**Background**

A training workshop documents repair and assembly work at its benches. Trainees stop to take photographs, and the views never match from step to step. The workshop's own technical team wants a robotic desk lamp arm with five driven axes. It stands beside the work, lights it, aims a camera at it and takes stills on command from a phone. The team will build ten a year for its own benches and sister sites.

**Goals**

- Look straight down at work 550 mm from the centre of the base, with the lens at least 250 mm above the bench.
- Carry a camera 30 g heavier than the first one fitted.
- Swing 80° each way at 60°/s.
- Aim from straight down to 15° below level at 90°/s, and 70° to either side at 120°/s.
- Take stills of at least 1.5 megapixels and give about 150 lm.

**Constraints**

- The base fits in a 170 mm circle. Benches may not be drilled or clamped.
- It stands free in every pose with full payload, on a bench sloping up to 5°.
- Total mass is under 3 kg, so that one person can move it.
- It runs from the site's 19 V, 4.7 A adapters with a 5.5 × 2.5 mm plug. Mains stays outside the lamp.
- One switch on the base cuts power to all drives. The arm and head should then stay where they are.
- It is used indoors in dry rooms at 10 to 30 °C.
- This is a cheap product: cost matters more than finish.
- The maker has a general prototype workshop with machining, woodworking, sheet cutting, printing, moulding and electronics benches, and buys plating, castings, sheet metal and catalogue parts outside.

## Design

## What the reach costs

The arm's mass at full stretch governs both the drives and the base. I allow 114 g at the elbow, 48 g for each arm, 62 g at the wrist, 94 g for the head and 30 g of payload. These are estimates, to be weighed.

The axes are slew, shoulder, elbow, tilt and swivel. The first three place the head and the last two aim it. Two arms of 280 mm, with the lower at 45° and the upper level, put a downward-looking lens 659 mm out and 296 mm above the bench.

| Choice | Taken | Loses, and why |
|---|---|---|
| Arm | Two parallelograms in series | Plain chain: the shoulder must hold about 1.6 N·m, against 1.05 N·m steady from its drive |
| Balance | Servos and pivot friction | Springs: they hold better without power, but add anchors and setting, and the drives can do without them |
| Slew support | Ring of balls | Servo spline alone: 1.65 N·m on a 3.8 mm spline is over 400 N |
| Standing | Steel floor plate | Clamp: ruled out by the benches |
| Arm strips | 5 mm plywood | Aluminium of the same size: about 210 g more, and the lamp tips |

## Keeping the brackets level

The parallelograms keep the elbow and wrist brackets at one attitude, so the shoulder lifts the outer arm without resisting its full lever. It holds (348 + 24) g × 9.81 × 0.198 m = 0.72 N·m, or 0.75 with leads. The elbow holds 210 g × 9.81 × 0.28 m = 0.58 N·m, or 0.59 with leads.

The links carry the rest. With the lower arm at 135°, its bar and link lines are only 14.1 mm apart. A bracket moment of about 0.9 N·m then puts 64 N of compression into two links. Each 9 × 5 mm strip buckles at about 70 N (E taken as 6 GPa), so the weight's 32 N each is under half of that. But an elbow stalled against an obstacle puts at least 3.15 / 0.0141 = 223 N into the pair, 112 N each, and they buckle. Before release the links must be made stiffer or set further from the bars. A 3 mm strip would buckle at 15 N.

## Standing without a clamp

The pad's edge is 76.5 mm from the slew axis. At full reach the arm overturns with about 1.4 N·m. The 15 mm steel plate weighs 1.68 kg and rights 1.26 N·m; the rest of the base and turret adds 0.38. The ratio is about 1.2. A 10 mm plate would tip.

With the lower arm sunk to level, the lamp would tip (1.4 + 0.3 = 1.7 N·m against 1.64). So a tenth sleeve, bolted across the cheeks 19 mm from the shoulder, runs in a slot of the gear, and the slot's ends stop the arm at 45° and 135°. If the servo stalls against it, the gear presses with (3.15 + 0.75 − 0.45) / 0.019 = 182 N. Across the 29 mm fork that bends the sleeve's bolt, even alone, to about 500 MPa; class 8.8 yields at 640.

## Turning on balls

Thirty-six 6 mm balls run in gothic-arch grooves on a 109.2 mm circle. One row then takes thrust both ways and the overturning moment. Overturning puts at most 2 × 1.65 / (36 × 0.0546) = 1.7 N axially on a ball, and the weight adds 0.2 N. Whether the PLA races creep into dents under a parked arm has yet to be tested. The inner race is split so that the balls can go in, and a shim sets the play. The servo's spline slides in its horn, so it turns the table but carries no weight.

## Drives

I take a third of stall torque as what a servo holds steadily.

| Axis | Needs, N·m | Steady | Stall | Limit |
|---|---|---|---|---|
| Slew, direct | 0.19 to accelerate | 0.58 | 1.75 | 60°/s |
| Shoulder, 2:1 | 0.75 hold, 1.2 lift | 1.05 | 3.15 | 30°/s |
| Elbow, 2:1 | 0.59 hold, 0.95 lift | 1.05 | 3.15 | 40°/s |
| Tilt, 1.5:1 | 0.11 hold, 0.22 lift | 0.15 | 0.46 | 90°/s |
| Swivel, direct | under 0.06 | 0.11 | 0.34 | 120°/s |

Direct drive would give the shoulder 0.58 N·m steady, which is too little. At 3:1 its 90° of travel would use all 270° of the servo. The arm gears have module 2.5 and 25° pressure angle, for thick roots. Shoulder stall puts 105 N on a tooth, about 22 MPa at its root; plywood's strength across the grain isn't shown, so a stalled gear must be tried.

Each pivot runs on a brass sleeve. Its nut squeezes the stack through a rubber washer, which removes end play and brakes the joint. At the tilt, 0.5 mm of squeeze gives 50 N × 2 × 0.4 × 2.85 mm = 0.11 N·m, as much as the head asks; 0.15 mm would give 0.03, and the head would nod.

At the head, a printed collar clamps the neck and runs in a reamed bearing, so the swivel servo's spline is spared the bending.

## Pieces and processes

At ten a year no tooling pays. Most flat pieces are laser cut and shaped ones printed.

| Pieces | Material | Process | What it asks of the shape |
|---|---|---|---|
| Cheeks, elbow and wrist plates, bars, links, gears, neck, its discs, bar discs | plywood | laser; bolt holes drilled, pivots reamed (bar discs: laser only) | one thickness, 5 mm |
| Dome, turntable, race ring, shim, cage | PLA | filament printing | races need no support |
| Collar, cradle, spacers, link discs | PLA | filament printing | a flat end on the bed |
| Tray | PETG | filament printing | flat deck; it lies over the warm converter |
| Shade, carrier | ABS | filament printing | mouth or bulkhead on the bed; they sit by light and camera |
| Three pinions | resin | resin printing | smooth flanks, horn pocket up |
| Weight | mild steel S235 | laser, drilled, zinc plated | flat plate |
| Pad | EPDM rubber | laser | flat sheet |
| Ten sleeves | brass C360 | turning | cut tube with tapered ends |
| Controller, light board | FR4 | etched and soldered | flat 1.6 mm boards |

Bought parts are three standard and two micro servos with horns, the balls, a 1600 × 1200 Wi-Fi camera, the converter, socket, switch, inserts, rubber parts and fasteners.

## Power and leads

The 19 V input passes the socket and rocker switch to a 6 V, 12 A converter. All five servos stalled, plus the head, take 3 × 2.3 + 2 × 1 + 0.6 = 9.5 A, or 57 W. The adapter gives 89 W. Each of the controller's six leads has its own resettable fuse.

The arm's leads form a loop that rolls on the tray as the table slews. They rise through a 16 mm hole, and those for elbow, wrist and head lie tied behind the far bars, with slack at each joint.

## Building and service

1. Build the bearing upside down: drop in the balls, then add shim and race ring.
2. Glue the sleeves into each near plate, stack spacers and strips on them, and close with the far plate carrying its servo. The elbow's gear goes in turned over, so that its idle slot lies away from the pinion.
3. Join shoulder, elbow, wrist and head in that order.
4. Fit the tray with slew servo and boards from below. It floats until the spline centres it.
5. Wire from the open underside, then fit weight and pad.

Four screws through the pad's holes release the weight and expose the electronics.

## Check against the brief

| Target | Verdict |
|---|---|
| 550 mm out, 250 mm up | Met: 659 and 296 mm |
| 30 g payload | Met for holding; lifting takes shoulder and tilt past their steady torque for a second or two |
| Swing and aim ranges | Met: ±92°; straight down to 2° below level; ±80° |
| Speeds | To be tested |
| 170 mm circle | Met: 154 mm, without the supply plug |
| Under 3 kg | Met: budget 2.25 kg; piece by piece about 2.55 kg |
| Free standing, 5° slope | To be tested; estimated limit 10°, with the lower arm stopped at 45° (1.4 N·m against 1.64) |
| 19 V supply, one switch | Met: 3.4 A at most of 4.7 A, all through the rocker |
| Stays put without power | Missed: neither the arm nor the head has anything spare |
| 1.5 megapixels | Met: 1.9 |
| Stills from a phone | Not shown: camera and controller have Wi-Fi, but the software isn't in the model yet |
| 150 lm | To be tested; estimated 185 |
| 10 to 30 °C | To be tested, above all the PLA collar in the warm head |
| Cheap | Not costed; parts and bench hours must be priced before release |

Without power, the shoulder has about 0.45 N·m of pivot friction and 0.3 of gear drag against 0.75 N·m, so nothing is spare and the arm can drop on someone's hands. Before release, the springs that I left out must carry most of the load at shoulder and elbow, and the tipping sum must be redone with their weight. Their force, their anchors and their room beside links and leads have yet to be worked out, and the model doesn't have them. The head's friction only equals its load, so on each lamp the tilt nut is tightened until the head stays with its payload, and the 90°/s must be tested that way.

Elbow and swivel have no mechanical stops, and nothing measures gear backlash. This saves parts and joint sensors, but it stays open. Both joints need stops, since a wrong command can strain their leads. At the tilt gear, 0.25 mm of backlash on a 15 mm radius lets the view shift by about 1°, so the gears must be preloaded unless repeated stills are shown to match.

design.py (build123d, millimetres) builds the pieces and their assembly, and ends with product, the parts list, where each made piece names the folder of its shop programs. Its other words: bodies: what moves as one, the first standing still; joins: how the copies of a body hold; joints: a tree, each at 0 in the pose drawn; flexible: thin and springy; stops: copies that meet at the end of a range; loops: pins that close a linkage; couples: gears, screws, belts and cables; cables: drawn only; order: each copy with the way it comes from, and how far; show: about six seconds of the product at work; in_place: wound, tied or threaded where it sits; yearly: how many are made in a year; spec: the ratings, loads, sizes and flows of such a product; aside: pushed off its place meanwhile; drives: what moves each axis; tools: tool points with their payload. Part 1 of 2:

FILE: design.py
"""Documentation Assistant Lamp: a five-axis robotic desk lamp of laser-cut plywood, printed shells and hobby servos."""
import math
from collections import namedtuple

from build123d import *


UP = (Align.CENTER, Align.CENTER, Align.MIN)
DOWN = (Align.CENTER, Align.CENTER, Align.MAX)


def polar(radius, angle, centre=(0, 0)):
    return Vector(*centre) + Vector(radius, 0).rotate(Axis.Z, angle)


# ---------------------------------------------------------------- pose; angles rise from +x toward +z
LOWER_ANGLE = 126.3
UPPER_ANGLE = 39.6
NECK_ANGLE = 71
SWIVEL_ANGLE = -4

# ---------------------------------------------------------------- holes and fits
M3_CLEAR = 3.4
M3_FIT = 3.2  # locates a bolt
COUNTERSINK, SUNK = 6.8, 0.04  # ISO 10642 M3, and how far under the face its head seats
M2_CLEAR, M2_FIT = 2.3, 2.1
PILOT = 2.3  # for 2.9 tapping screws
SMALL_PILOT = 1.8  # for 2.2 tapping screws
INSERT_HOLE, INSERT_LENGTH, SHORT_INSERT = 4, 6, 4  # M3 heat-set inserts
WASHER_T, LOCK_NUT_H = 0.5, 4  # ISO 7089 M3, ISO 10511 M3
LEAD_IN = 0.4
SLIP = 0.3  # play of a printed or laser-cut fit
SNUG = 0.1  # play of a push fit that passes torque or sets the aim

# ---------------------------------------------------------------- base
BASE_R = 77
BASE_TOP = 53
BASE_TOP_R = 58
DOME_ARC = 68
DOME_WALL, DOME_BORE_R, DOME_CEILING_R = 3, 73, 67
# The pad runs out under the dome's rim, and its edge is the tipping edge at every bearing. The lamp stands free in every pose of its ranges:
# at full reach with its payload the base rights 1.2 times what the arm overturns (it stands on a slope of 10 degrees), and 1.5 times while the lens is within 590 of the slew axis.
PAD_R, PAD_T, PAD_HOLE = 76.5, 1, 8
WEIGHT_R, WEIGHT_T = DOME_BORE_R - SLIP, 15
WEIGHT_TOP = PAD_T + WEIGHT_T
WEIGHT_WINDOW, WEIGHT_WINDOW_AT = (38, 61), Vector(8, -1)  # for the slew servo and the plugs' leads
FLOOR_SCREWS = [polar(65, 90 * k) for k in range(4)]
FLOOR_BOSS = 9
PORT_R, PORT_Z, PORT_TILT, PORT_PANEL, PORT_RECESS = 70.3, 27.5, 7, 2, 6.5  # flats for socket and switch at the back
PORT_FLARE, PORT_BACKING = 45, 4  # of each flat's recess, and how far the pad behind it reaches past the flat
SOCKET_BEARING, SWITCH_BEARING = 150, 120
SOCKET_HOLE, SOCKET_FLATS = 12.3, 11.3  # M12 barrel socket 5.5 x 2.5
SWITCH_RIM, SWITCH_CUT, SWITCH_EASE = (21, 15), (19.2, 13), 0.2  # 21 x 15 snap-in rocker; a panel over 1.5 eases the length

# ---------------------------------------------------------------- slew bearing: four-point contact in gothic-arch grooves
BALL_D, BALLS, BALL_CIRCLE, BALL_Z = 6, 36, 54.6, 42
RACE_R, RACE_PLAY = 4.5, 0.03  # each flank's radius, and its air to the ball
SHIM_T = 0.6  # printed thicker or thinner, it sets the bearing's play
RACE_GAP = 1.4  # from the ball circle to each land
OUTER_LAND, INNER_LAND = BALL_CIRCLE + RACE_GAP, BALL_CIRCLE - RACE_GAP
RACE_BOTTOM, RACE_BORE = 36, 39
RACE_SPIGOT, RACE_SPIGOT_H = 47, 1.6
CAGE_WALL, CAGE_ABOVE, CAGE_BELOW = 1.6, 5.4, 2.4
TABLE_R = 55.5
TABLE_RIM_T, TABLE_T = 5, 6.4
TABLE_UNDER = BASE_TOP - TABLE_T
TABLE_BOLTS = [polar(43.5, 90 * k) for k in range(4)]
HARNESS_HOLE, HARNESS_HOLE_D = Vector(10, 28.5), 16  # a plug passes beside the other leads
HORN_RIM, HORN_RIM_H, HORN_PILOT_DEPTH = 1.6, 1.2, 5.2
HORN_SCREWS = [polar(10.5, 90 * k) for k in range(4)]
SLEW_STOP = 92  # each way
STOP_TAB_R, STOP_TAB_H, STOP_TAB_ARC = 58, 1.4, 10  # at the back of the race ring; it runs in a recess of the dome

# ---------------------------------------------------------------- arm; points are (x, z) in the arm's plane
PLY = 5  # birch
FORK = 29  # between each pair of plates
INNER, OUTER = FORK / 2, FORK / 2 + PLY
BAR_LENGTH, BAR_W = 280, 9
DISC_D = 9.2
LINK_GAP = 7  # between two link bars, where the gear's rim runs
SLEEVE_D, SLEEVE_BORE, SLEEVE_TAPER = 4, 3.2, (0.2, 0.8)  # the taper's depth and length
SLEEVE_LENGTH = 2 * OUTER - 1  # it ends inside the far plate, so that the nut squeezes the pivot
PIVOT_HOLE, SLEEVE_CLEAR = 4.05, SLEEVE_D + SLIP  # reamed, in what the sleeve carries; clear, in spacers and discs
SPACER_D = 7
# Each nut presses plates, spacers and bars together through a rubber washer, with 100 N for each mm of squeeze. Two faces rub at each pivot (friction 0.4, radius 2.85),
# which brakes the shoulder with 0.45 N m, the elbow with 0.36 and the tilt with 0.11. The nuts take up wear.
FRICTION_D, FRICTION_T = 7, 2
LOWER_SQUEEZE, UPPER_SQUEEZE, TILT_SQUEEZE = 0.5, 0.4, 0.5
STOP_SQUEEZE = 0.15  # light, since no spacers stand between the cheeks there
TIE = 13  # from a gear's pivot to the bolt that ties it to its bars
LOWER_SPREAD = Vector(35, -15)  # from a driven bar's pivot to the link bar's
UPPER_SPREAD = Vector(14, -37)
ELBOW_STEP = Vector(48, 51)
WRIST_STEP = Vector(47, -1)
PLATE_RIM = 5.5
SHOULDER = Vector(10, 97)
SHOULDER_STOPS = (45, 135)  # the lower arm's angles at which the ends of its gear's slot meet a sleeve across the cheeks
STOP_AT, STOP_BEARING = 19, 325  # that sleeve, from the shoulder
STOP_PIN = polar(STOP_AT, STOP_BEARING, SHOULDER)
KNEE = polar(BAR_LENGTH, LOWER_ANGLE, SHOULDER)  # top of the driven lower bars
ELBOW = KNEE + ELBOW_STEP
WRIST = polar(BAR_LENGTH, UPPER_ANGLE, ELBOW)
TILT = WRIST + WRIST_STEP
CHEEK_BACK, CHEEK_FRONT, CHEEK_TOP, CHEEK_NOSE = -50, 51, 103, 87
CHEEK_BACK_R, CHEEK_BROW_R = 27, 15
CHEEK_SCREWS, CHEEK_SLOT = (-17, 17), 13.5
CHEEK_FIXINGS = [Vector(x, hand * (INNER + PLY / 2)) for hand in (-1, 1) for x in CHEEK_SCREWS]
NUT_SLOT, NUT_SLOT_Z = (5.8, 2.7), 6.4  # M3 nut, ISO 4032
CHEEK_TABS, CHEEK_TAB = (-33, 33), (12, 3)
CHEEK_TIE = Vector(10, 71.5)  # a cable tie holds the harness to the far cheek

# ---------------------------------------------------------------- gears: module 2.5; the arm's pairs have 25 degrees, for thick roots in plywood
MODULE, BACKLASH, ROOT_ROUND = 2.5, 0.25, 0.7
Teeth = namedtuple("Teeth", "count pressure shift addendum dedendum")
GEAR, PINION = Teeth(24, 25, 0, 0.8, 1.25), Teeth(12, 25, 0, 1, 1.05)
NECK_GEAR, TILT_PINION = Teeth(12, 20, 0.1, 1, 1.25), Teeth(8, 20, 0.5, 0.85, 1.25)
ARM_CENTRES, TILT_CENTRES = MODULE * (GEAR.count + PINION.count) / 2, 26.3
ARM_RATIO, TILT_RATIO = GEAR.count / PINION.count, NECK_GEAR.count / TILT_PINION.count
PINION_WEB, PINION_LIFT = 2.5, 0.5  # over the horn, and the air under it
SHOULDER_MESH, ELBOW_MESH, TILT_MESH = 208, 248, 221.5  # from each gear toward its pinion
SHOULDER_SERVO_ANGLE, ELBOW_SERVO_ANGLE, TILT_SERVO_ANGLE = 200, 227, 137.5  # the way each servo's lead leaves
SHOULDER_PINION = polar(ARM_CENTRES, SHOULDER_MESH, SHOULDER)
ELBOW_PINION = polar(ARM_CENTRES, ELBOW_MESH, ELBOW)
WRIST_PINION = polar(TILT_CENTRES, TILT_MESH, TILT)

# ---------------------------------------------------------------- servos: the ears' underside is z = 0, the output is the z axis
Servo = namedtuple("Servo", "length width ears ear_t pitch across hole up down nose boss boss_h cover spline teeth spline_h screw horn_arms horn_reach horn_t trim")
STANDARD = Servo(40.4, 20, 54.5, 2.5, 49.5, 10, 4.4, 10, 26.7, 10.1, 13, 1.6, 10, 5.9, 25, 3.8, 3, 4, 19, 2, None)  # 25-tooth spline
TRIMMED = STANDARD._replace(trim=8.4)  # its horn, cut short to lie in a pinion
MICRO = Servo(22.8, 12.2, 32.3, 2.5, 27.8, 0, 2, 6.8, 18.4, 6.1, 11.6, 4, 5.6, 4.8, 21, 3, 2, 2, 18, 1.5, 6)  # the tall micro case, 21-tooth spline, horn trimmed
SPLINE_DEPTH, HORN_WEB, LEAD_UP = 0.25, 1.2, 4
TAPPED_PAST = 1  # the output's thread runs so far past its spline
WINDOW_PLAY, LEAD_NOTCH = 0.5, (1.5, 5)
SPLINE_AIR = 0.3  # over the slew servo's spline, so that the balls carry the arm
SLEW_SERVO_Z = TABLE_UNDER - HORN_WEB - SPLINE_AIR - STANDARD.spline_h - STANDARD.boss_h - STANDARD.up
CRADLE_T, CRADLE_WALL, CRADLE_LUG, CRADLE_EAR = 3.4, 2.2, 3, 3  # round the tilt servo's case, its screws and its outer ear's hole
CRADLE_SCREWS = [Vector(-1, y) for y in (-10, 10)]

# ---------------------------------------------------------------- tray: the harness lies on its top; servo and boards hang under it, within reach once the weight is off
TRAY_T, TRAY_R, TRAY_REACH, TRAY_ARM = 3, 46, 66, 14
TRAY_Z = SLEW_SERVO_Z + STANDARD.ear_t
TRAY_TOP = TRAY_Z + TRAY_T
TRAY_CIRCLE, TRAY_BEARINGS, TRAY_BOSS = 62, (75, 195, 315), 7
TRAY_SCREWS = [polar(TRAY_CIRCLE, bearing) for bearing in TRAY_BEARINGS]
TRAY_HOLE = 4.6  # the tray floats 0.8 each way until the spline has centred it; then its screws are tightened
LEAD_WAY, LEAD_WAY_AT = (16, 8), Vector(0, 24)  # a plug passes beside the other leads
TIE_POST_H, TIE_POST_LIP, TIE_POST_STRAP = 12, 0.8, 7  # beside it, with the section of a bar; the strap lies so far under the tray
TIE_POST = LEAD_WAY_AT + Vector(0, LEAD_WAY[1] / 2)
BOARD_T, BOARD_LIFT, BOARD_POST = 1.6, 2.4, 8
BOARD_Z = TRAY_Z - BOARD_LIFT
BOARD, BOARD_AT, BOARD_CORNER, BOARD_HOLE = (46, 64), Vector(36, 0), 3, 3.2
BOARD_HOLES = [Vector(x, y) for x in (-19, 19) for y in (-28, 28)]
BOARD_PLUGS = [Vector(-15, 7 * k - 17.5) for k in range(6)]  # three pins: JST XH for the servos, JST PH for the head
BOARD_TERMINALS = [Vector(5 * k - 8, -26.5) for k in range(2)]
CONVERTER, CONVERTER_AT, CONVERTER_H = (26, 56), Vector(-29, -12), 11
CONVERTER_HOLES = [Vector(-9, -24), Vector(9, 24)]
CONVERTER_TERMINALS = [Vector(4, -24), Vector(-4, 24)]  # output, input
POSTS = [middle + Vector(p.X, -p.Y) for middle, holes in ((BOARD_AT, BOARD_HOLES), (CONVERTER_AT, CONVERTER_HOLES)) for p in holes]  # the boards face down

# ---------------------------------------------------------------- neck and collar: x runs out along the neck from the tilt axis
NECK_W, NECK_OFFSET, NECK_END, NECK_BOLT, NECK_DISC = 8, 4.5, 53, 41, 24
NECK_TURN, NECK_ROOT, NECK_WEB = 14, 20, 16.5  # the first tooth stands against the neck's root; a web joins it to the neck
COLLAR_START, COLLAR_END, COLLAR_W, COLLAR_DEEP, COLLAR_D = 36.4, 51.6, 11.6, 12, 19
COLLAR_FLARE = (43.4, 47.4)
COLLAR_SLIT = 1  # at the back, so that the bolt clamps the neck
HORN_SEAT, HORN_SCREW_SEAT = 57.8, 56
JOURNAL_BORE, JOURNAL_PLAY, JOURNAL_END = 16, 0.2, 61.3  # the collar runs in the carrier, which takes the head's bending off the spline
SWIVEL_EARS = HORN_SEAT + HORN_WEB + MICRO.up + MICRO.boss_h + MICRO.spline_h
TILT_STOPS = (-8, 88)  # the neck's angles at which the ends of the far disc's notch meet a rubber buffer
BUFFER_AT, BUFFER_BEARING, BUFFER_D, BUFFER_L = 10, 186, 7, 7  # from the tilt axis
TILT_BUFFER = polar(BUFFER_AT, BUFFER_BEARING, TILT)
HEAD_AT = 76  # where the shade's axis crosses the swivel axis
SWIVEL_BEARING = (COLLAR_END + JOURNAL_PLAY - HEAD_AT, JOURNAL_END - HEAD_AT)  # its ends, from that crossing

# ---------------------------------------------------------------- shade: z runs toward the mouth from the swivel axis, y is up
MOUTH_R, MOUTH_Z, BOWL_LIP, BOWL_WALL = 62.5, 90.5, 2.5, 1.2
BARREL_R, BARREL_BACK, BARREL_ROUND, BARREL_WALL = 28.7, -50.5, 23, 1.2
BARREL_BORE = BARREL_R - BARREL_WALL
FLUTE, FLUTE_FROM, FLUTE_DEPTH, FLUTE_PITCH, FLUTES = (5, 29), -11, 1.8, 45, 5
HATCH_W, HATCH_FROM, HATCH_TO = 33, -18, 24
CARRIER_Z, CARRIER_T, SHELF_T, SHELF_W, SHELF_RIB = 25, 3, 5, 20, 2
CARRIER_VENTS, CARRIER_VENT = [polar(21, angle) for angle in (45, 135, 270)], 8  # air passes from the mouth to the hatch
HEAD_SCREWS = [polar(20.5, 90 + 120 * k) for k in range(3)]
HEAD_BOSS, HEAD_BOSS_L, HEAD_BOSS_WEB = 7, 12, 3
CAMERA, CAMERA_T, CAMERA_HOLES, LENS_D, LENS_H = 24, 1.2, 19, 14, 16  # M12 lens
CAMERA_BOSS = 5.5
LIGHT_R, LIGHT_BORE, LIGHT_LIFT = 26.5, 16, 6
LIGHT_Z = CARRIER_Z + CARRIER_T + LIGHT_LIFT
LIGHT_PLUG, CAMERA_PLUG, PLUG_WAY = Vector(-19, 0), Vector(19, 0), (7, 11)  # JST PH, behind the light board
CAMERA_LEAD, CAMERA_VENT = Vector(0, 4), (12, 14)  # behind the camera, for its lead and its heat

# ---------------------------------------------------------------- harness: the leads lie flat behind each far bar
CORE_D, THIN_CORE_D, LEAD_PITCH = 1.3, 1, 2.9  # three cores to a lead: 0.33 mm2 for the standard servos, 0.14 mm2 for wrist and head
LEAD_LANES = [Vector(LEAD_PITCH * u, LEAD_PITCH * v) for u, v in ((0, 0.5), (1, 0.5), (0.5, 1.37), (-1, 0.5), (-0.5, 1.37))]  # across the bar, and out from it
STRAP, STRAP_HEAD, STRAP_STATIONS = (2.5, 1), (5, 3.6, 4.7), (65, 140, 215)  # cable tie 2.5 x 100


# ================================================================ sketches
def gear_sketch(teeth, turn=0):
    """An involute spur gear with rounded roots, and a tooth at the angle turn."""
    pitch_r, alpha = MODULE * teeth.count / 2, math.radians(teeth.pressure)
    base_r, tip_r, root_r = pitch_r * math.cos(alpha), pitch_r + MODULE * (teeth.addendum + teeth.shift), pitch_r - MODULE * (teeth.dedendum - teeth.shift)
    thickness = MODULE * (math.pi / 2 + 2 * teeth.shift * math.tan(alpha)) - BACKLASH / 2

    def half(r):
        roll = math.acos(min(base_r / r, 1))
        return math.degrees(thickness / (2 * pitch_r) + math.tan(alpha) - alpha - math.tan(roll) + roll)

    step, foot_r, spread = 360 / teeth.count, root_r + ROOT_ROUND, math.degrees(ROOT_ROUND / root_r)
    start_r, bulge = max(base_r, foot_r), 1 - math.sqrt(0.5)
    with BuildSketch(mode=Mode.PRIVATE) as wheel:
        with BuildLine():
            for at in (turn + step * k for k in range(teeth.count)):
                for hand in (-1, 1):
                    ThreePointArc(*[polar(root_r + ROOT_ROUND * up, at + hand * (half(foot_r) + spread * out)) for up, out in ((0, 1), (bulge, bulge), (1, 0))])
                    if start_r > foot_r:
                        Line(polar(foot_r, at + hand * half(foot_r)), polar(start_r, at + hand * half(start_r)))
                    ThreePointArc(*[polar(r, at + hand * half(r)) for r in (start_r, 0.6 * start_r + 0.4 * tip_r, tip_r)])
                Line(polar(tip_r, at - half(tip_r)), polar(tip_r, at + half(tip_r)))
                Line(polar(root_r, at + half(foot_r) + spread), polar(root_r, at + step - half(foot_r) - spread))
        make_face()
    return wheel.sketch


def flank(outward, upward, root=0):
    """One flank of a ball race as (r, z): at its root, where the ball bears, and at its land."""
    contact = (BALL_D / 2 + RACE_PLAY) / math.sqrt(2)
    behind = RACE_R / math.sqrt(2) - contact

    def reach(across):
        return math.sqrt(RACE_R**2 - (across + behind) ** 2) - behind

    return [(BALL_CIRCLE + outward * r, BALL_Z + upward * z) for r, z in ((reach(root), root), (contact, contact), (RACE_GAP, reach(RACE_GAP)))]


def spline_sketch(servo, play=0):
    with BuildSketch(mode=Mode.PRIVATE) as spline:
        Polygon(*[polar(servo.spline / 2 + play - SPLINE_DEPTH * (k % 2), 180 * k / servo.teeth) for k in range(2 * servo.teeth)], align=None)
    return spline.sketch


def rim_sketch(corners, rim):
    """A plate that stands rim wide round its bolts."""
    with BuildSketch(mode=Mode.PRIVATE) as plate:
        Polygon(*corners, align=None)
        offset(amount=rim)
    return plate.sketch


def sector_sketch(radius, middle, arc):
    with BuildSketch(mode=Mode.PRIVATE) as sector:
        with BuildLine():
            rim = CenterArc((0, 0), radius, middle - arc / 2, arc)
            Polyline(rim @ 1, (0, 0), rim @ 0)
        make_face()
    return sector.sketch


def case_middle(servo):
    return servo.nose - servo.length / 2


def spline_top(servo):
    return servo.up + servo.boss_h + servo.spline_h


def horn_height(servo):
    return servo.spline_h + HORN_WEB - PINION_LIFT


def ear_holes(servo):
    return [Vector(case_middle(servo) + x * servo.pitch / 2, y) for x in (-1, 1) for y in sorted({-servo.across / 2, servo.across / 2})]


def window_sketch(servo):
    """The cut-out for a servo's case; the standard size goes in foot first, and has a notch for its lead."""
    with BuildSketch(mode=Mode.PRIVATE) as window:
        with Locations((case_middle(servo), 0)):
            Rectangle(servo.length + WINDOW_PLAY, servo.width + WINDOW_PLAY)
        if servo.across:
            with Locations((servo.nose + WINDOW_PLAY / 2, 0)):
                Rectangle(2 * LEAD_NOTCH[0], LEAD_NOTCH[1])
    return window.sketch


def horn_sketch(servo, play=0):
    """A stock horn with tapered arms, cut off square where it is trimmed."""
    root, tip, length = 0.55 * servo.spline + play, 1.05 * servo.horn_t + play, servo.horn_reach - 1.05 * servo.horn_t
    with BuildSketch(mode=Mode.PRIVATE) as horn:
        Circle(servo.spline / 2 + HORN_WEB + play)
        with PolarLocations(0, servo.horn_arms, 90):
            Polygon((0, -root), (length, -tip), (length, tip), (0, root), align=None)
        with PolarLocations(length, servo.horn_arms, 90):
            Circle(tip)
        if servo.trim:
            Rectangle(2 * (servo.trim + play), 2 * (servo.trim + play), mode=Mode.INTERSECT)
    return horn.sketch


# ================================================================ frames
def near(point, y, angle=0):
    """At a point of the arm's plane, z toward the viewer's side."""
    return Plane((point.X, y, point.Y), x_dir=Vector(1, 0, 0).rotate(Axis.Y, -angle), z_dir=(0, -1, 0)).location


def far(point, y, angle=0):
    return near(point, y, angle) * Rot(180, 0, 0)


def above(point, z):
    return Pos(point.X, point.Y, z)


def below(point, z):
    return above(point, z) * Rot(180, 0, 0)


def port(bearing):
    """On a flat at the back of the dome, z outward."""
    return Rot(0, 0, bearing) * Plane((PORT_R, 0, PORT_Z), x_dir=(0, 1, 0), z_dir=Vector(1, 0, 0).rotate(Axis.Y, -PORT_TILT)).location


def on_neck(along):
    """On the swivel axis, z outward along the neck, x toward the shade's mouth."""
    return near(TILT, 0, NECK_ANGLE) * Plane((along, -NECK_OFFSET, 0), x_dir=(0, -1, 0), z_dir=(1, 0, 0)).location


def meshed(gear, tooth_at, pinion, toward):
    """The angle of a pinion's tooth, when the gear has a tooth at tooth_at."""
    return toward + 180 + (toward - tooth_at) % (360 / gear.count) * gear.count / pinion.count + 180 / pinion.count


SLEW_SERVO = Pos(0, 0, SLEW_SERVO_Z) * Rot(0, 0, 90)
SWIVEL_OUTPUT = on_neck(SWIVEL_EARS) * Rot(0, 180, 0)
SWIVEL_SERVO = SWIVEL_OUTPUT * Rot(0, 0, -SWIVEL_ANGLE)
HEAD = on_neck(HEAD_AT) * Rot(0, 0, SWIVEL_ANGLE) * Plane((0, 0, 0), x_dir=(0, 1, 0), z_dir=(1, 0, 0)).location
SHELF = Plane(HEAD.inverse() * SWIVEL_SERVO).offset(MICRO.ear_t)


# ================================================================ base
def make_dome():
    inside = DOME_BORE_R
    upper, lower = flank(1, 1), flank(1, -1)
    with BuildPart() as dome:
        with BuildSketch(Plane.XZ):
            with BuildLine():
                RadiusArc((BASE_R, PAD_T), (BASE_TOP_R, BASE_TOP), -DOME_ARC)
                Polyline((BASE_TOP_R, BASE_TOP), (OUTER_LAND, BASE_TOP), upper[-1])
                ThreePointArc(*upper)  # outer race
                ThreePointArc(*lower)
                Polyline(lower[-1], (OUTER_LAND, RACE_BOTTOM + LEAD_IN), (OUTER_LAND + LEAD_IN, RACE_BOTTOM), (DOME_CEILING_R, RACE_BOTTOM))
                RadiusArc((DOME_CEILING_R, RACE_BOTTOM), (inside, WEIGHT_TOP), DOME_ARC - DOME_WALL)
                Polyline((inside, WEIGHT_TOP), (inside, PAD_T + 2 * LEAD_IN), (inside + 2 * LEAD_IN, PAD_T), (BASE_R, PAD_T))  # the weight's seat
            make_face()
        revolve(axis=Axis.Z)
        with BuildSketch(Plane.XY.offset(RACE_BOTTOM)):  # the ends of this recess are the slew's stops
            add(sector_sketch(STOP_TAB_R + SLIP, 180, 2 * SLEW_STOP + STOP_TAB_ARC))
        extrude(amount=STOP_TAB_H + SLIP, mode=Mode.SUBTRACT)
        with Locations(*[below(p, TRAY_TOP) for p in TRAY_SCREWS]):  # for the tray's screws
            Cylinder(TRAY_BOSS / 2, RACE_BOTTOM - TRAY_TOP, align=DOWN)
            Hole(INSERT_HOLE / 2, SHORT_INSERT + 2)
        with BuildPart(mode=Mode.PRIVATE) as boss:  # for the weight's screws
            start = FLOOR_SCREWS[0].X - FLOOR_BOSS / 2
            with BuildSketch(Plane.XZ):
                Polygon((start, WEIGHT_TOP), (inside + 1, WEIGHT_TOP), (inside - 1, PORT_Z), (DOME_CEILING_R + 1, RACE_BOTTOM + 1), (start, RACE_BOTTOM + 1), align=None)
            extrude(amount=FLOOR_BOSS / 2, both=True)
            with Locations(below(FLOOR_SCREWS[0], WEIGHT_TOP)):
                Hole(INSERT_HOLE / 2, INSERT_LENGTH + 2)
        with PolarLocations(0, len(FLOOR_SCREWS)):
            add(boss.part)
        with BuildPart(mode=Mode.PRIVATE) as under_skin:
            with BuildSketch(Plane.XZ):
                with BuildLine():
                    RadiusArc((BASE_R - 1, PAD_T), (BASE_TOP_R - 1, BASE_TOP), -DOME_ARC)
                    Polyline((BASE_TOP_R - 1, BASE_TOP), (0, BASE_TOP), (0, PAD_T), (BASE_R - 1, PAD_T))
                make_face()
            revolve(axis=Axis.Z)
            split(bisect_by=Plane.XY.offset(WEIGHT_TOP))  # the pads behind the flats end on the weight
        with BuildSketch(mode=Mode.PRIVATE) as socket_hole:
            Circle(SOCKET_HOLE / 2)
            Rectangle(SOCKET_HOLE, SOCKET_FLATS, mode=Mode.INTERSECT)
        with BuildSketch(mode=Mode.PRIVATE) as switch_hole:
            Rectangle(SWITCH_CUT[0] + SWITCH_EASE, SWITCH_CUT[1])
        for bearing, (wide, high), hole in ((SOCKET_BEARING, (16, 16), socket_hole), (SWITCH_BEARING, (SWITCH_RIM[0] + 1, SWITCH_RIM[1] + 1), switch_hole)):
            flat = Plane(port(bearing))
            with BuildPart(mode=Mode.PRIVATE) as pad:
                with BuildSketch(flat.offset(-PORT_PANEL)):
                    RectangleRounded(wide + 2 * PORT_BACKING, high + 2 * PORT_BACKING, 2)
                extrude(amount=PORT_PANEL + DOME_WALL)
                add(under_skin.part, mode=Mode.INTERSECT)
            add(pad.part)
            with BuildSketch(flat):
                RectangleRounded(wide, high, 1)
            extrude(amount=PORT_RECESS, taper=-PORT_FLARE, mode=Mode.SUBTRACT)  # flared, so that no ledge overhangs in printing
            with BuildSketch(flat.offset(-PORT_PANEL)):
                RectangleRounded(wide + 2, high, 2)
            extrude(amount=-DOME_WALL, mode=Mode.SUBTRACT)
            with BuildSketch(flat):
                add(hole.sketch)
            extrude(amount=-PORT_PANEL, mode=Mode.SUBTRACT)
    return dome.part


def make_turntable():
    """The disc that carries the cheeks, with the upper half of the inner race under it."""
    shoulder, foot, race = BASE_TOP - TABLE_RIM_T, BALL_Z - RACE_SPIGOT_H, flank(-1, 1, SHIM_T)
    with BuildPart() as table:
        with BuildSketch(Plane.XZ):
            with BuildLine():
                ThreePointArc(*race)
                Polyline(race[-1], (INNER_LAND, shoulder), (TABLE_R, shoulder), (TABLE_R, BASE_TOP - LEAD_IN), (TABLE_R - LEAD_IN, BASE_TOP), (0, BASE_TOP),
                         (0, TABLE_UNDER), (RACE_BORE, TABLE_UNDER), (RACE_BORE, foot + LEAD_IN), (RACE_BORE + LEAD_IN, foot), (RACE_SPIGOT - LEAD_IN, foot),
                         (RACE_SPIGOT, foot + LEAD_IN), (RACE_SPIGOT, BALL_Z + SHIM_T), race[0])
            make_face()
        revolve(axis=Axis.Z)
        with BuildSketch(Plane.XY.offset(BASE_TOP)):  # mortises for the near cheek
            with Locations(*[(x, -INNER - PLY / 2) for x in CHEEK_TABS]):
                Rectangle(CHEEK_TAB[0] + SLIP, PLY + SLIP)
        extrude(amount=-CHEEK_TAB[1] - LEAD_IN, mode=Mode.SUBTRACT)
        with BuildSketch(Plane.XY.offset(TABLE_UNDER)):  # a rim locates the slew servo's horn, and four screws hold it
            add(horn_sketch(STANDARD, HORN_RIM))
            add(horn_sketch(STANDARD, SNUG / 2), mode=Mode.SUBTRACT)
        extrude(amount=-HORN_RIM_H)
        chamfer(table.faces().filter_by(Plane.XY).filter_by_position(Axis.Z, TABLE_UNDER - HORN_RIM_H, TABLE_UNDER - HORN_RIM_H)[0].inner_wires()[0].edges(), LEAD_IN)
        with Locations(*[below(p, TABLE_UNDER) for p in HORN_SCREWS]):
            Hole(SMALL_PILOT / 2, HORN_PILOT_DEPTH)
        with Locations(*[above(p, BASE_TOP) for p in TABLE_BOLTS]):
            Hole(M3_CLEAR / 2)
        with Locations(*[below(p, TABLE_UNDER) for p in CHEEK_FIXINGS]):  # sunk, so that the harness has a smooth ceiling
            CounterSinkHole(M3_CLEAR / 2, COUNTERSINK / 2, TABLE_T, 90)
        with Locations(above(HARNESS_HOLE, BASE_TOP), below(HARNESS_HOLE, TABLE_UNDER)):
            CounterSinkHole(HARNESS_HOLE_D / 2, HARNESS_HOLE_D / 2 + 1.5 * LEAD_IN, TABLE_T, 90)
    return table.part


def make_race_ring():
    """The lower half of the inner race, with the tab that stops the slew"""
    seat, bore, race = BALL_Z - RACE_SPIGOT_H - SHIM_T, RACE_SPIGOT + SLIP, flank(-1, -1)
    with BuildPart() as ring:
        with BuildSketch(Plane.XZ):
            with BuildLine():
                ThreePointArc(*race)
                Polyline(race[0], (bore + LEAD_IN, BALL_Z), (bore, BALL_Z - LEAD_IN), (bore, seat), (RACE_BORE, seat), (RACE_BORE, RACE_BOTTOM),
                         (INNER_LAND - LEAD_IN, RACE_BOTTOM), (INNER_LAND, RACE_BOTTOM + LEAD_IN), race[-1])
            make_face()
        revolve(axis=Axis.Z)
        with BuildSketch(Plane.XY.offset(RACE_BOTTOM)):
            add(sector_sketch(STOP_TAB_R, 180, STOP_TAB_ARC))
            Circle(RACE_SPIGOT, mode=Mode.SUBTRACT)
        extrude(amount=STOP_TAB_H)
        with Locations(*[below(p, RACE_BOTTOM) for p in TABLE_BOLTS]):
            CounterSinkHole(M3_CLEAR / 2, COUNTERSINK / 2, counter_sink_angle=90)
    return ring.part


def make_shim():
    """Lies between the halves of the inner race"""
    with BuildPart() as shim:
        with BuildSketch():
            Circle(RACE_SPIGOT)
            Circle(RACE_BORE, mode=Mode.SUBTRACT)
            with Locations(*TABLE_BOLTS):
                Circle(M3_CLEAR / 2, mode=Mode.SUBTRACT)
        extrude(amount=SHIM_T)
    return shim.part


def make_cage():
    """A crown that rides on the balls and keeps them apart"""
    with BuildPart() as cage:
        with BuildSketch(Plane.XY.offset(-CAGE_BELOW)):
            Circle(BALL_CIRCLE + CAGE_WALL / 2)
            Circle(BALL_CIRCLE - CAGE_WALL / 2, mode=Mode.SUBTRACT)
        extrude(amount=CAGE_BELOW + CAGE_ABOVE)
        with BuildPart(mode=Mode.PRIVATE) as pocket:
            with BuildSketch(Plane.YZ):
                with Locations((0, -BALL_D / 2 - SLIP / 2)):
                    SlotCenterToCenter(BALL_D, BALL_D + 1.5 * SLIP, rotation=90)
            extrude(amount=CAGE_WALL, both=True)
        with PolarLocations(BALL_CIRCLE, BALLS):
            add(pocket.part, mode=Mode.SUBTRACT)
    return cage.part


def make_pad():
    """Self-adhesive rubber sheet: the foot, which also closes the weight's window"""
    with BuildPart() as pad:
        with BuildSketch():
            Circle(PAD_R)
            with Locations(*FLOOR_SCREWS):
                Circle(PAD_HOLE / 2, mode=Mode.SUBTRACT)
        extrude(amount=PAD_T)
    return pad.part


def make_weight():
    """The steel floor of the base, as in any arm lamp that stands free; no wire ends on it"""
    with BuildPart() as weight:
        with BuildSketch():
            Circle(WEIGHT_R)
            with Locations(WEIGHT_WINDOW_AT):
                RectangleRounded(*WEIGHT_WINDOW, 1, mode=Mode.SUBTRACT)
        extrude(amount=WEIGHT_T)
        with Locations(*[below(p, 0) for p in FLOOR_SCREWS]):
            CounterSinkHole(M3_CLEAR / 2, COUNTERSINK / 2, counter_sink_angle=90)
    return weight.part


def make_tray():
    """A deck under the turntable that carries the slew servo, the controller and the converter"""
    servo = Rot(0, 0, 90)
    with BuildPart() as tray:
        with BuildSketch():
            with Locations(*[Rot(0, 0, bearing) for bearing in TRAY_BEARINGS]):
                Rectangle(TRAY_REACH + 1, TRAY_ARM, align=(Align.MIN, Align.CENTER))
            Circle(TRAY_REACH, mode=Mode.INTERSECT)
            Circle(TRAY_R)
            with Locations(BOARD_AT):
                RectangleRounded(*BOARD, BOARD_POST / 2)
            with Locations(*TRAY_SCREWS):
                Circle(TRAY_HOLE / 2, mode=Mode.SUBTRACT)
            with Locations(servo):
                add(window_sketch(STANDARD), mode=Mode.SUBTRACT)
            with Locations(LEAD_WAY_AT):
                RectangleRounded(*LEAD_WAY, 3, mode=Mode.SUBTRACT)
        extrude(amount=TRAY_T)
        chamfer(tray.faces().sort_by(Axis.Z)[-1].inner_wires().sort_by_distance(LEAD_WAY_AT)[0].edges(), 2 * LEAD_IN)
        with Locations(*[below(p, -BOARD_LIFT) for p in POSTS]):
            Cylinder(BOARD_POST / 2 - SLIP, BOARD_LIFT, align=DOWN)
            Hole(INSERT_HOLE / 2)
        with Locations(*[servo * above(p, TRAY_T) for p in ear_holes(STANDARD)]):
            CounterSinkHole(M3_CLEAR / 2, COUNTERSINK / 2, TRAY_T, 90)
        with BuildSketch(Plane.XZ.offset(-TIE_POST.Y)):
            side, lip = BAR_W / 2, TIE_POST_LIP
            Polygon((0, 0), (0, -TIE_POST_H), (side + lip, -TIE_POST_H), (side + lip, lip - TIE_POST_H), (side, 3 * lip - TIE_POST_H), (side, 0), align=None)
            mirror(about=Plane.YZ)
        extrude(amount=-PLY)
    return tray.part


def make_controller():
    """Wi-Fi module, five servo outputs and the light's switch"""
    with BuildPart() as board:
        with BuildSketch():
            RectangleRounded(*BOARD, BOARD_CORNER)
            with Locations(*BOARD_HOLES):
                Circle(BOARD_HOLE / 2, mode=Mode.SUBTRACT)
        extrude(amount=BOARD_T)
    return board.part


# ================================================================ plywood
def pivot_holes(points, from_below=False):
    """Reamed for the sleeves, with a lead-in on the face that they enter."""
    with Locations(*[below(p, 0) if from_below else above(p, PLY) for p in points]):
        CounterSinkHole(PIVOT_HOLE / 2, PIVOT_HOLE / 2 + LEAD_IN, PLY, 90)


def cheek(with_servo):
    with BuildPart() as plate:
        with BuildSketch() as outline:
            Polygon((CHEEK_BACK, BASE_TOP), (CHEEK_FRONT, BASE_TOP), (CHEEK_FRONT, CHEEK_NOSE), (SHOULDER.X, CHEEK_TOP), (CHEEK_BACK, CHEEK_TOP), align=None)
            for corner, radius in (((CHEEK_BACK, CHEEK_TOP), CHEEK_BACK_R), ((SHOULDER.X, CHEEK_TOP), CHEEK_BROW_R), ((CHEEK_FRONT, CHEEK_NOSE), PLATE_RIM)):
                fillet(outline.vertices().sort_by_distance(corner)[0], radius)
            if not with_servo:  # the servo's cheek has no tabs, so that it slides off its bolts while the arm stands
                with Locations(*[(x, BASE_TOP) for x in CHEEK_TABS]):
                    Trapezoid(CHEEK_TAB[0], CHEEK_TAB[1], 82, rotation=180, align=(Align.CENTER, Align.MIN))
            with Locations(*[(x, BASE_TOP) for x in CHEEK_SCREWS]):  # cross slots for captive nuts
                Rectangle(M3_CLEAR, CHEEK_SLOT, align=(Align.CENTER, Align.MIN), mode=Mode.SUBTRACT)
                with Locations((0, NUT_SLOT_Z)):
                    Rectangle(*NUT_SLOT, align=(Align.CENTER, Align.MIN), mode=Mode.SUBTRACT)
            if with_servo:
                with Locations(Location(SHOULDER_PINION, SHOULDER_SERVO_ANGLE)):
                    add(window_sketch(STANDARD), mode=Mode.SUBTRACT)
                    with Locations(*ear_holes(STANDARD)):
                        Circle(M3_CLEAR / 2, mode=Mode.SUBTRACT)
                with Locations(CHEEK_TIE):
                    with GridLocations(BAR_W + STRAP[1], 0, 2, 1):
                        Circle(M3_FIT / 2, mode=Mode.SUBTRACT)
        extrude(amount=PLY)
        pivot_holes([SHOULDER, SHOULDER + LOWER_SPREAD, STOP_PIN], not with_servo)
    return plate.part


def make_cheek():
    return cheek(False)


def make_servo_cheek():
    return cheek(True)


def elbow_plate(with_servo):
    bolts = [Vector(), LOWER_SPREAD, ELBOW_STEP + UPPER_SPREAD, ELBOW_STEP]
    seat = Location(ELBOW_PINION - KNEE, ELBOW_SERVO_ANGLE)
    with BuildPart() as plate:
        with BuildSketch():
            add(rim_sketch(bolts, PLATE_RIM))
            if with_servo:
                with Locations(seat):
                    with Locations((case_middle(STANDARD), 0)):
                        RectangleRounded(STANDARD.pitch + 9, STANDARD.width + 4, 5)
                    add(window_sketch(STANDARD), mode=Mode.SUBTRACT)
                    with Locations(*ear_holes(STANDARD)):
                        Circle(M3_CLEAR / 2, mode=Mode.SUBTRACT)
        extrude(amount=PLY)
        pivot_holes(bolts, not with_servo)
    return plate.part


def make_elbow_plate():
    return elbow_plate(False)


def make_elbow_servo_plate():
    return elbow_plate(True)


def wrist_plate(with_servo):
    bolts = [Vector(), UPPER_SPREAD, WRIST_STEP]
    with BuildPart() as plate:
        with BuildSketch():
            add(rim_sketch(bolts, PLATE_RIM))
            if with_servo:  # the servo stands in a notch; its inner ear and its cradle are screwed to the plate
                with Locations(Location(WRIST_PINION - WRIST, TILT_SERVO_ANGLE)):
                    with Locations((case_middle(MICRO), 0)):
                        Rectangle(MICRO.length + SNUG, MICRO.width + SNUG, mode=Mode.SUBTRACT)
                    with Locations(ear_holes(MICRO)[1], *CRADLE_SCREWS):
                        Circle(M2_FIT / 2, mode=Mode.SUBTRACT)
                with Locations(TILT_BUFFER - WRIST):
                    Circle(M3_FIT / 2, mode=Mode.SUBTRACT)
        extrude(amount=PLY)
        pivot_holes(bolts, not with_servo)
    return plate.part


def make_wrist_plate():
    return wrist_plate(False)


def make_wrist_servo_plate():
    return wrist_plate(True)


def strip(tied):
    with BuildPart() as bar:
        with BuildSketch():
            SlotCenterPoint((BAR_LENGTH / 2, 0), (BAR_LENGTH, 0), BAR_W)
            if tied:
                with Locations((TIE, 0)):
                    Circle(M3_FIT / 2, mode=Mode.SUBTRACT)
        extrude(amount=PLY)
        pivot_holes([Vector(), Vector(BAR_LENGTH, 0)])
    return bar.part


def make_bar():
    """The driven side of a parallelogram."""
    return strip(True)


def make_link():
    """The side that keeps the next bracket level."""
    return strip(False)


def make_gear():
    """The ends of its slot stop the shoulder; the elbow's gear is turned over, so that its idle slot lies away from the pinion"""
    low, high = SHOULDER_STOPS
    beside = math.degrees(math.asin(SLEEVE_D / 2 / STOP_AT))
    with BuildPart() as gear:
        with BuildSketch():
            add(gear_sketch(GEAR))
            with Locations((TIE, 0)):
                Circle(M3_FIT / 2, mode=Mode.SUBTRACT)
        extrude(amount=PLY)
        with BuildSketch():
            add(sector_sketch(STOP_AT + SLEEVE_D / 2 + SLIP, STOP_BEARING - (low + high) / 2, high - low + 2 * beside))
            Circle(STOP_AT - SLEEVE_D / 2 - SLIP, mode=Mode.SUBTRACT)
        extrude(amount=PLY, mode=Mode.SUBTRACT)
        pivot_holes([Vector()])
    return gear.part


def make_neck():
    with BuildPart() as neck:
        with BuildSketch():
            add(gear_sketch(NECK_GEAR, NECK_TURN))
            with Locations((0, -NECK_OFFSET)):
                Rectangle(NECK_END, NECK_W, align=(Align.MIN, Align.CENTER))
            Polygon((0, 0), polar(NECK_WEB, NECK_TURN - 2 * 360 / NECK_GEAR.count), (NECK_ROOT, -NECK_OFFSET - NECK_W / 2), (NECK_ROOT, -NECK_OFFSET + NECK_W / 2),
                    polar(NECK_WEB, NECK_TURN), align=None)  # the gaps beside the neck are left uncut
            with Locations((NECK_BOLT, -NECK_OFFSET)):
                Circle(M3_FIT / 2, mode=Mode.SUBTRACT)
        extrude(amount=PLY)
        pivot_holes([Vector()])
    return neck.part


def neck_disc(notched):
    low, high = TILT_STOPS
    beside = math.degrees(math.asin(BUFFER_D / 2 / BUFFER_AT))
    with BuildPart() as plate:
        with BuildSketch():
            if notched:
                add(sector_sketch(NECK_DISC / 2, BUFFER_BEARING - (low + high) / 2 + 180, 360 - (high - low) - 2 * beside))
                Circle(BUFFER_AT - BUFFER_D / 2 - SLIP)
            else:
                Circle(NECK_DISC / 2)
        extrude(amount=PLY)
        pivot_holes([Vector()])
    return plate.part


def make_neck_disc():
    return neck_disc(False)


def make_stop_disc():
    """The neck's far disc; the ends of its notch stop the tilt before the servo's own gears do"""
    return neck_disc(True)


def disc(thickness):
    with BuildPart() as ring:
        with BuildSketch():
            Circle(DISC_D / 2)
            Circle(SLEEVE_CLEAR / 2, mode=Mode.SUBTRACT)
        extrude(amount=thickness)
    return ring.part


def make_bar_disc():
    return disc(PLY)


def make_link_disc():
    return disc(LINK_GAP)


# ================================================================ pivots and pinions
def make_sleeve():
    """The pivot's journal, glued into the near plate; the far plate slides on it"""
    deep, long = SLEEVE_TAPER
    outside, bore = SLEEVE_D / 2, SLEEVE_BORE / 2
    with BuildPart() as sleeve:
        with BuildSketch(Plane.XZ):
            Polygon((bore, 0), (outside - deep, 0), (outside, long), (outside, SLEEVE_LENGTH - long), (outside - deep, SLEEVE_LENGTH), (bore, SLEEVE_LENGTH), align=None)
        revolve(axis=Axis.Z)
    return sleeve.part


def spacer(gap):
    """Fills the fork; its inner face rubs on the bar."""
    with BuildPart() as ring:
        Cylinder(SPACER_D / 2, INNER - PLY - gap / 2, align=UP)
        Hole(SLEEVE_CLEAR / 2)
        chamfer(ring.edges().filter_by(GeomType.CIRCLE), SLIP)
    return ring.part


def make_bar_spacer():
    return spacer(PLY)


def make_link_spacer():
    return spacer(LINK_GAP)


def pinion(teeth, servo):
    """Caps the servo's trimmed horn, under the horn's own screw."""
    with BuildPart() as wheel:
        extrude(gear_sketch(teeth), amount=horn_height(servo) + PINION_WEB)
        extrude(horn_sketch(servo, SNUG / 2), amount=horn_height(servo), mode=Mode.SUBTRACT)
        chamfer(wheel.faces().sort_by(Axis.Z)[0].inner_wires()[0].edges(), LEAD_IN)
        Hole((servo.screw + SLIP) / 2)
    return wheel.part


def make_pinion():
    return pinion(PINION, TRIMMED)


def make_tilt_pinion():
    return pinion(TILT_PINION, MICRO)


def make_cradle():
    """Lies behind the far wrist plate, round the tilt servo's case, and carries the ear that stands out past the plate; z = 0 is the plate's back"""
    ear, wide = ear_holes(MICRO)[0], MICRO.width + SNUG + 2 * CRADLE_WALL
    tail, end = MICRO.nose - MICRO.length - SNUG / 2, ear.X - CRADLE_EAR
    with BuildPart() as cradle:
        with BuildSketch():
            with Locations((end, 0)):
                Rectangle(MICRO.nose - end, wide, align=(Align.MIN, Align.CENTER))
            with Locations(*CRADLE_SCREWS):
                Circle(CRADLE_LUG)
            with Locations((tail, 0)):
                Rectangle(MICRO.ears, MICRO.width + SNUG, align=(Align.MIN, Align.CENTER), mode=Mode.SUBTRACT)
        extrude(amount=-CRADLE_T)
        with Locations((end, 0)):
            Box(tail - end, wide, PLY, align=(Align.MIN, Align.CENTER, Align.MIN))
        fillet(cradle.edges().filter_by(Axis.Z).group_by(Axis.X)[0], CRADLE_WALL)
        chamfer(cradle.edges().filter_by(Axis.Z).group_by(Axis.X)[-1], LEAD_IN)
        with Locations(*[above(p, PLY) for p in (ear, *CRADLE_SCREWS)]):
            Hole(M2_CLEAR / 2)
    return cradle.part


# ================================================================ head
def make_collar():
    """Clamps the neck's end, runs in the carrier and takes the swivel servo's horn; z is measured from the tilt axis."""
    with BuildPart() as collar:
        with Locations((0, 0, COLLAR_START)):
            Box(COLLAR_W, COLLAR_DEEP, COLLAR_FLARE[1] - COLLAR_START, align=UP)
        fillet(collar.edges().filter_by(Axis.Z), 0.8)
        with BuildSketch(Plane.XZ):
            Polygon((0, COLLAR_FLARE[0]), (COLLAR_W / 2 - SLIP, COLLAR_FLARE[0]), (COLLAR_D / 2, COLLAR_FLARE[1]), (COLLAR_D / 2, COLLAR_END), (0, COLLAR_END), align=None)
        revolve(axis=Axis.Z)
        with Locations((0, 0, COLLAR_END)):
            Cylinder((JOURNAL_BORE - JOURNAL_PLAY) / 2, JOURNAL_END - COLLAR_END, align=UP)
        chamfer(collar.edges().group_by(Axis.Z)[-1], LEAD_IN)
        with BuildSketch(Plane.XZ):  # a flat seat for the bolt's head and for its nut
            with Locations((0, NECK_BOLT)):
                Circle(3.4)
        extrude(amount=COLLAR_D, both=True, mode=Mode.SUBTRACT)
        with BuildSketch(Plane.XZ):
            with Locations((0, NECK_BOLT)):
                Circle(3.4)
                Circle(M3_CLEAR / 2, mode=Mode.SUBTRACT)
        extrude(amount=COLLAR_DEEP / 2, both=True)
        with Locations((0, 0, COLLAR_START)):
            Box(NECK_W + SNUG, PLY + SNUG, NECK_END - COLLAR_START, align=UP, mode=Mode.SUBTRACT)
        chamfer(collar.faces().sort_by(Axis.Z)[0].inner_wires()[0].edges(), LEAD_IN)
        with Locations((0, 0, COLLAR_START)):
            Box(COLLAR_D, COLLAR_SLIT, COLLAR_FLARE[1] - COLLAR_START, align=(Align.MAX, Align.CENTER, Align.MIN), mode=Mode.SUBTRACT)
        with BuildSketch(Plane.XY.offset(HORN_SEAT)):
            add(horn_sketch(MICRO, SNUG / 2))
        extrude(amount=JOURNAL_END - HORN_SEAT, mode=Mode.SUBTRACT)
        with Locations(below(Vector(), NECK_END)):
            CounterBoreHole(M2_CLEAR / 2, 2.3, HORN_SCREW_SEAT - NECK_END)
    return collar.part

def make_shade():
    """A hemisphere on a round-ended barrel."""
    def wall(mouth, barrel, back, corner):
        equator = MOUTH_Z - BOWL_LIP
        throat = equator - math.sqrt(mouth**2 - barrel**2)
        with BuildSketch(mode=Mode.PRIVATE) as half:
            with BuildLine():
                Polyline((mouth, equator), (mouth, MOUTH_Z), (0, MOUTH_Z), (0, back), (barrel - corner, back))
                RadiusArc((barrel - corner, back), (barrel, back + corner), -corner)
                Line((barrel, back + corner), (barrel, throat))
                RadiusArc((barrel, throat), (mouth, equator), -mouth)
            make_face()
        return half.sketch

    with BuildPart() as shade:
        with BuildSketch(Plane.XZ):
            add(wall(MOUTH_R, BARREL_R, BARREL_BACK, BARREL_ROUND))
            add(wall(MOUTH_R - BOWL_WALL, BARREL_BORE, BARREL_BACK + BARREL_WALL, BARREL_ROUND - BARREL_WALL), mode=Mode.SUBTRACT)
        revolve(axis=Axis.Z)
        with BuildSketch(Plane.XY.offset(CARRIER_Z)):  # bosses for the carrier
            with PolarLocations(HEAD_SCREWS[0].length, len(HEAD_SCREWS), 90):
                Circle(HEAD_BOSS / 2)
                Rectangle(BARREL_BORE + 0.5 - HEAD_SCREWS[0].length, HEAD_BOSS_WEB, align=(Align.MIN, Align.CENTER))
        extrude(amount=-HEAD_BOSS_L)
        with Locations(*[above(p, CARRIER_Z) for p in HEAD_SCREWS]):
            CounterSinkHole(PILOT / 2, PILOT / 2 + LEAD_IN, HEAD_BOSS_L - 2, 90)
        with Locations((0, 0, FLUTE_FROM + FLUTE[1] / 2)):
            with PolarLocations(BARREL_R - FLUTE_DEPTH, FLUTES, 90 - FLUTE_PITCH * (FLUTES - 1) / 2, FLUTE_PITCH * FLUTES):
                Box(2 * BARREL_WALL, FLUTE[0] + 2 * BARREL_WALL, FLUTE[1] + 2 * BARREL_WALL)  # the wall goes round behind each flute
                Box(2 * FLUTE_DEPTH, *FLUTE, align=(Align.MIN, Align.CENTER, Align.CENTER), mode=Mode.SUBTRACT)
        with Locations((0, -BARREL_R, HATCH_FROM)):  # collar and leads go in here
            Box(HATCH_W, BARREL_R - 6, HATCH_TO - HATCH_FROM, align=UP, mode=Mode.SUBTRACT)
    return shade.part


def make_carrier():
    """A bulkhead for camera and light; behind it, a shelf for the swivel servo, which goes in output first, and the collar's bearing"""
    shelf, (bearing_from, bearing_to) = SHELF.origin.Y - SHELF_T, SWIVEL_BEARING
    ring, along = SHELF_W / 2, Plane.XZ.offset(-bearing_to)
    with BuildPart() as carrier:
        with Locations((0, 0, CARRIER_Z)):
            Cylinder(BARREL_BORE - SLIP, CARRIER_T, align=UP)
        chamfer(carrier.edges().filter_by(GeomType.CIRCLE), LEAD_IN)
        with Locations((0, shelf, CARRIER_Z)):
            Box(SHELF_W, SHELF_T, CARRIER_Z + ear_holes(MICRO)[1].X + 3, align=(Align.CENTER, Align.MIN, Align.MAX))
        with BuildSketch(Plane.YZ.offset(ring)):  # two ribs join shelf and bearing
            Polygon((shelf, -ring / 2), (shelf, CARRIER_Z), (bearing_to, CARRIER_Z), (bearing_from, ring), (bearing_from, 0), (bearing_to, -ring / 2), align=None)
        mirror(extrude(amount=-SHELF_RIB), about=Plane.YZ)
        with BuildSketch(along):
            Circle(ring)
            Rectangle(SHELF_W, ring, align=(Align.CENTER, Align.MIN))
            Rectangle(ring, ring, rotation=-135, align=(Align.MIN, Align.MIN))
        extrude(amount=bearing_to - bearing_from)
        with BuildSketch(along):  # a teardrop, which prints without support; it is reamed
            Circle(JOURNAL_BORE / 2)
            Rectangle(JOURNAL_BORE / 2, JOURNAL_BORE / 2, rotation=-135, align=(Align.MIN, Align.MIN))
        extrude(amount=bearing_to - bearing_from, mode=Mode.SUBTRACT)
        chamfer(carrier.faces().filter_by(Plane.XZ).sort_by(Axis.Y)[0].inner_wires()[0].edges(), LEAD_IN)
        with Locations((0, 0, CARRIER_Z)):
            with GridLocations(CAMERA_HOLES, CAMERA_HOLES, 2, 2):
                Cylinder(CAMERA_BOSS / 2, CARRIER_T, align=DOWN)
        with BuildSketch(SHELF):
            add(window_sketch(MICRO))
            with Locations(*ear_holes(MICRO)):
                Circle(M2_CLEAR / 2)
        extrude(amount=SHELF_T, mode=Mode.SUBTRACT)
        with Locations((0, 0, CARRIER_Z + CARRIER_T)):
            with Locations(*HEAD_SCREWS):
                Hole(M3_CLEAR / 2, CARRIER_T)
            with Locations(*CARRIER_VENTS):
                Hole(CARRIER_VENT / 2, CARRIER_T)
            with Locations(LIGHT_PLUG, CAMERA_PLUG):
                Box(*PLUG_WAY, CARRIER_T, align=DOWN, mode=Mode.SUBTRACT)
            Box(*CAMERA_VENT, CARRIER_T, align=DOWN, mode=Mode.SUBTRACT)
            with GridLocations(CAMERA_HOLES, CAMERA_HOLES, 2, 2):
                Hole(SMALL_PILOT / 2, 2 * CARRIER_T)
    return carrier.part


def make_light_board():
    """A ring of white LEDs round the lens"""
    with BuildPart() as board:
        with BuildSketch():
            Circle(LIGHT_R)
            Circle(LIGHT_BORE / 2, mode=Mode.SUBTRACT)
            with Locations(*HEAD_SCREWS):
                Circle(BOARD_HOLE / 2, mode=Mode.SUBTRACT)
        extrude(amount=BOARD_T)
    return board.part


# ================================================================ bought
def servo_case(servo):
    middle = case_middle(servo)
    with BuildPart() as case:
        with Locations((middle, 0, -servo.down)):
            Box(servo.length, servo.width, servo.up + servo.down, align=UP)
        fillet(case.edges().filter_by(Axis.Z), servo.width * 0.05)
        for z in (-1.5, 0.25 * servo.up - 0.75 * servo.down):  # seams between lid, middle and floor
            with BuildSketch(Plane.XY.offset(z)):
                with Locations((middle, 0)):
                    Rectangle(servo.length + 1, servo.width + 1)
                    Rectangle(servo.length - 0.7, servo.width - 0.7, mode=Mode.SUBTRACT)
            extrude(amount=0.25, mode=Mode.SUBTRACT)
        with BuildSketch():
            with Locations((middle, 0)):
                RectangleRounded(servo.ears, servo.width, servo.width * 0.08)
            with Locations(*ear_holes(servo)):
                Circle(servo.hole / 2, mode=Mode.SUBTRACT)
        extrude(amount=servo.ear_t)
        with Locations((0, 0, servo.up)):
            Cylinder(servo.boss / 2, servo.boss_h, align=UP)
            with Locations((-servo.boss / 2 - servo.cover * 0.15, 0)):
                Cylinder(servo.cover / 2, servo.boss_h, align=UP)
        with Locations((0, 0, servo.up + servo.boss_h)):
            Hole(servo.spline / 2 + 0.05, 2)
        with Locations((servo.nose, 0, LEAD_UP - servo.down)):
            Box(3, 4.5, 2, mode=Mode.SUBTRACT)  # where the lead comes out
    return case.part


def servo_output(servo):
    with BuildPart() as output:
        with Locations((0, 0, servo.up + servo.boss_h)):
            Cylinder(servo.spline / 2, 2, align=DOWN)
        with BuildSketch(Plane.XY.offset(servo.up + servo.boss_h)):
            add(spline_sketch(servo))
        extrude(amount=servo.spline_h)
        with Locations((0, 0, spline_top(servo))):
            Hole(servo.screw / 2, servo.spline_h + TAPPED_PAST)
    return output.part


def servo_horn(servo):
    low, top = servo.up + servo.boss_h + PINION_LIFT, spline_top(servo) + HORN_WEB
    with BuildPart() as horn:
        with Locations((0, 0, low)):
            Cylinder(servo.spline / 2 + HORN_WEB, top - low, align=UP)
        with BuildSketch(Plane.XY.offset(top)):
            add(horn_sketch(servo))
        extrude(amount=-servo.horn_t)
        with BuildSketch(Plane.XY.offset(low)):
            add(spline_sketch(servo, 0.02))
        extrude(amount=spline_top(servo) - low, mode=Mode.SUBTRACT)
        with Locations((0, 0, top)):
            Hole(servo.screw / 2 + 0.1)
            if not servo.trim:
                with Locations(*HORN_SCREWS):
                    Hole(M2_CLEAR / 2)
    return horn.part


def make_converter():
    with BuildPart() as module:
        with BuildSketch():
            RectangleRounded(*CONVERTER, 2)
            with Locations(*CONVERTER_HOLES):
                Circle(BOARD_HOLE / 2, mode=Mode.SUBTRACT)
        extrude(amount=BOARD_T)
        with Locations((0, 0, BOARD_T)):
            with Locations(*CONVERTER_TERMINALS):
                Box(10, 7.5, 10, align=UP)
            with Locations((0, -10)):
                Box(13, 13, 7, align=UP)  # choke
            with Locations((0, 8)):
                Box(22, 18, 2, align=UP)  # heat sink
                with GridLocations(4.2, 0, 6, 1):
                    Box(1, 18, CONVERTER_H, align=UP)
    return module.part


def make_camera():
    with BuildPart() as camera:
        with BuildSketch():
            RectangleRounded(CAMERA, CAMERA, 2)
            with GridLocations(CAMERA_HOLES, CAMERA_HOLES, 2, 2):
                Circle(M2_CLEAR / 2, mode=Mode.SUBTRACT)
        extrude(amount=CAMERA_T)
        Box(LENS_D, LENS_D, 4, align=UP)
        Cylinder(LENS_D / 2, LENS_H, align=UP)
        with Locations((0, 0, LENS_H)):
            Cone(2, LENS_D / 2 - 1.5, 1.5, align=DOWN, mode=Mode.SUBTRACT)
    return camera.part


def make_socket():
    with BuildPart() as socket:
        Cylinder(6, 14, align=DOWN)
        Box(12, 11, 28, mode=Mode.INTERSECT)  # two flats keep it from turning
        Cylinder(6.9, 2, align=UP)
        chamfer(socket.edges().group_by(Axis.Z)[-1], 0.5)
        with Locations((0, 0, 2)):
            Hole(3.15, 10)
        with Locations((0, 0, -8)):
            Cylinder(1.22, 9, align=UP)
        with Locations((0, 0, -14), (4, 0, -14)):
            Box(0.4, 2.2, 4.5, align=DOWN)  # solder tags
    return socket.part


def make_switch():
    end = SWITCH_CUT[0] / 2 - 0.2
    with BuildPart() as switch:
        Box(*SWITCH_RIM, 2, align=UP)
        fillet(switch.edges().filter_by(Axis.Z), 1)
        Box(SWITCH_CUT[0] - SLIP, SWITCH_CUT[1] - SLIP, 12.5, align=DOWN)
        with BuildSketch(Plane.XZ):  # snap wedges
            Polygon((end, -PORT_PANEL), (end, -8), (end + 0.6, -PORT_PANEL), align=None)
            mirror(about=Plane.YZ)
        extrude(amount=2.8, both=True)
        with BuildSketch(Plane.XZ):  # rocker
            Polygon((-8.3, 2), (8.3, 2), (7.5, 5), (0, 2.4), (-8.3, 2.4), align=None)
        extrude(amount=5.5, both=True)
        with Locations((0, 0, -12.5), (7, 0, -12.5)):
            Box(0.8, 4.8, 7.5, align=DOWN)  # tabs
    return switch.part


def cap_screw(length):
    """ISO 4762 M3"""
    with BuildPart() as screw:
        Cylinder(5.5 / 2, 3, align=UP)
        chamfer(screw.edges().group_by(Axis.Z)[-1], 0.3)
        Cylinder(3 / 2, length, align=DOWN)
        chamfer(screw.edges().group_by(Axis.Z)[0], 0.35)
        with BuildSketch(Plane.XY.offset(3)):
            RegularPolygon(2.5 / 2, 6, major_radius=False)
        extrude(amount=-1.65, mode=Mode.SUBTRACT)
    return screw.part


def countersunk_screw(length):
    """ISO 10642 M3"""
    with BuildPart() as screw:
        with BuildSketch(Plane.XZ):
            Polygon((0, -length), (1.2, -length), (1.5, 0.3 - length), (1.5, -1.86), (3.36, 0), (0, 0), align=None)
        revolve(axis=Axis.Z)
        with BuildSketch():
            RegularPolygon(2 / 2, 6, major_radius=False)
        extrude(amount=-1.3, mode=Mode.SUBTRACT)
    return screw.part


def pan_screw(d, length, head, high, pointed=False):
    """ISO 7045, or a tapping screw with its point"""
    point = 0.8 * d if pointed else 0.12 * d
    with BuildPart() as screw:
        with BuildSketch(Plane.XZ):
            Polygon((0, -length), (0.1 * d if pointed else d / 2 - point, -length), (d / 2, point - length), (d / 2, 0), (head / 2, 0), (head / 2, 0.5 * high),
                    (0.3 * head, high), (0, high), align=None)
        revolve(axis=Axis.Z)
        with BuildSketch(Plane.XY.offset(high)):
            Rectangle(0.5 * head, 0.12 * head)
            Rectangle(0.12 * head, 0.5 * head)
        extrude(amount=-high / 2, mode=Mode.SUBTRACT)
    return screw.part
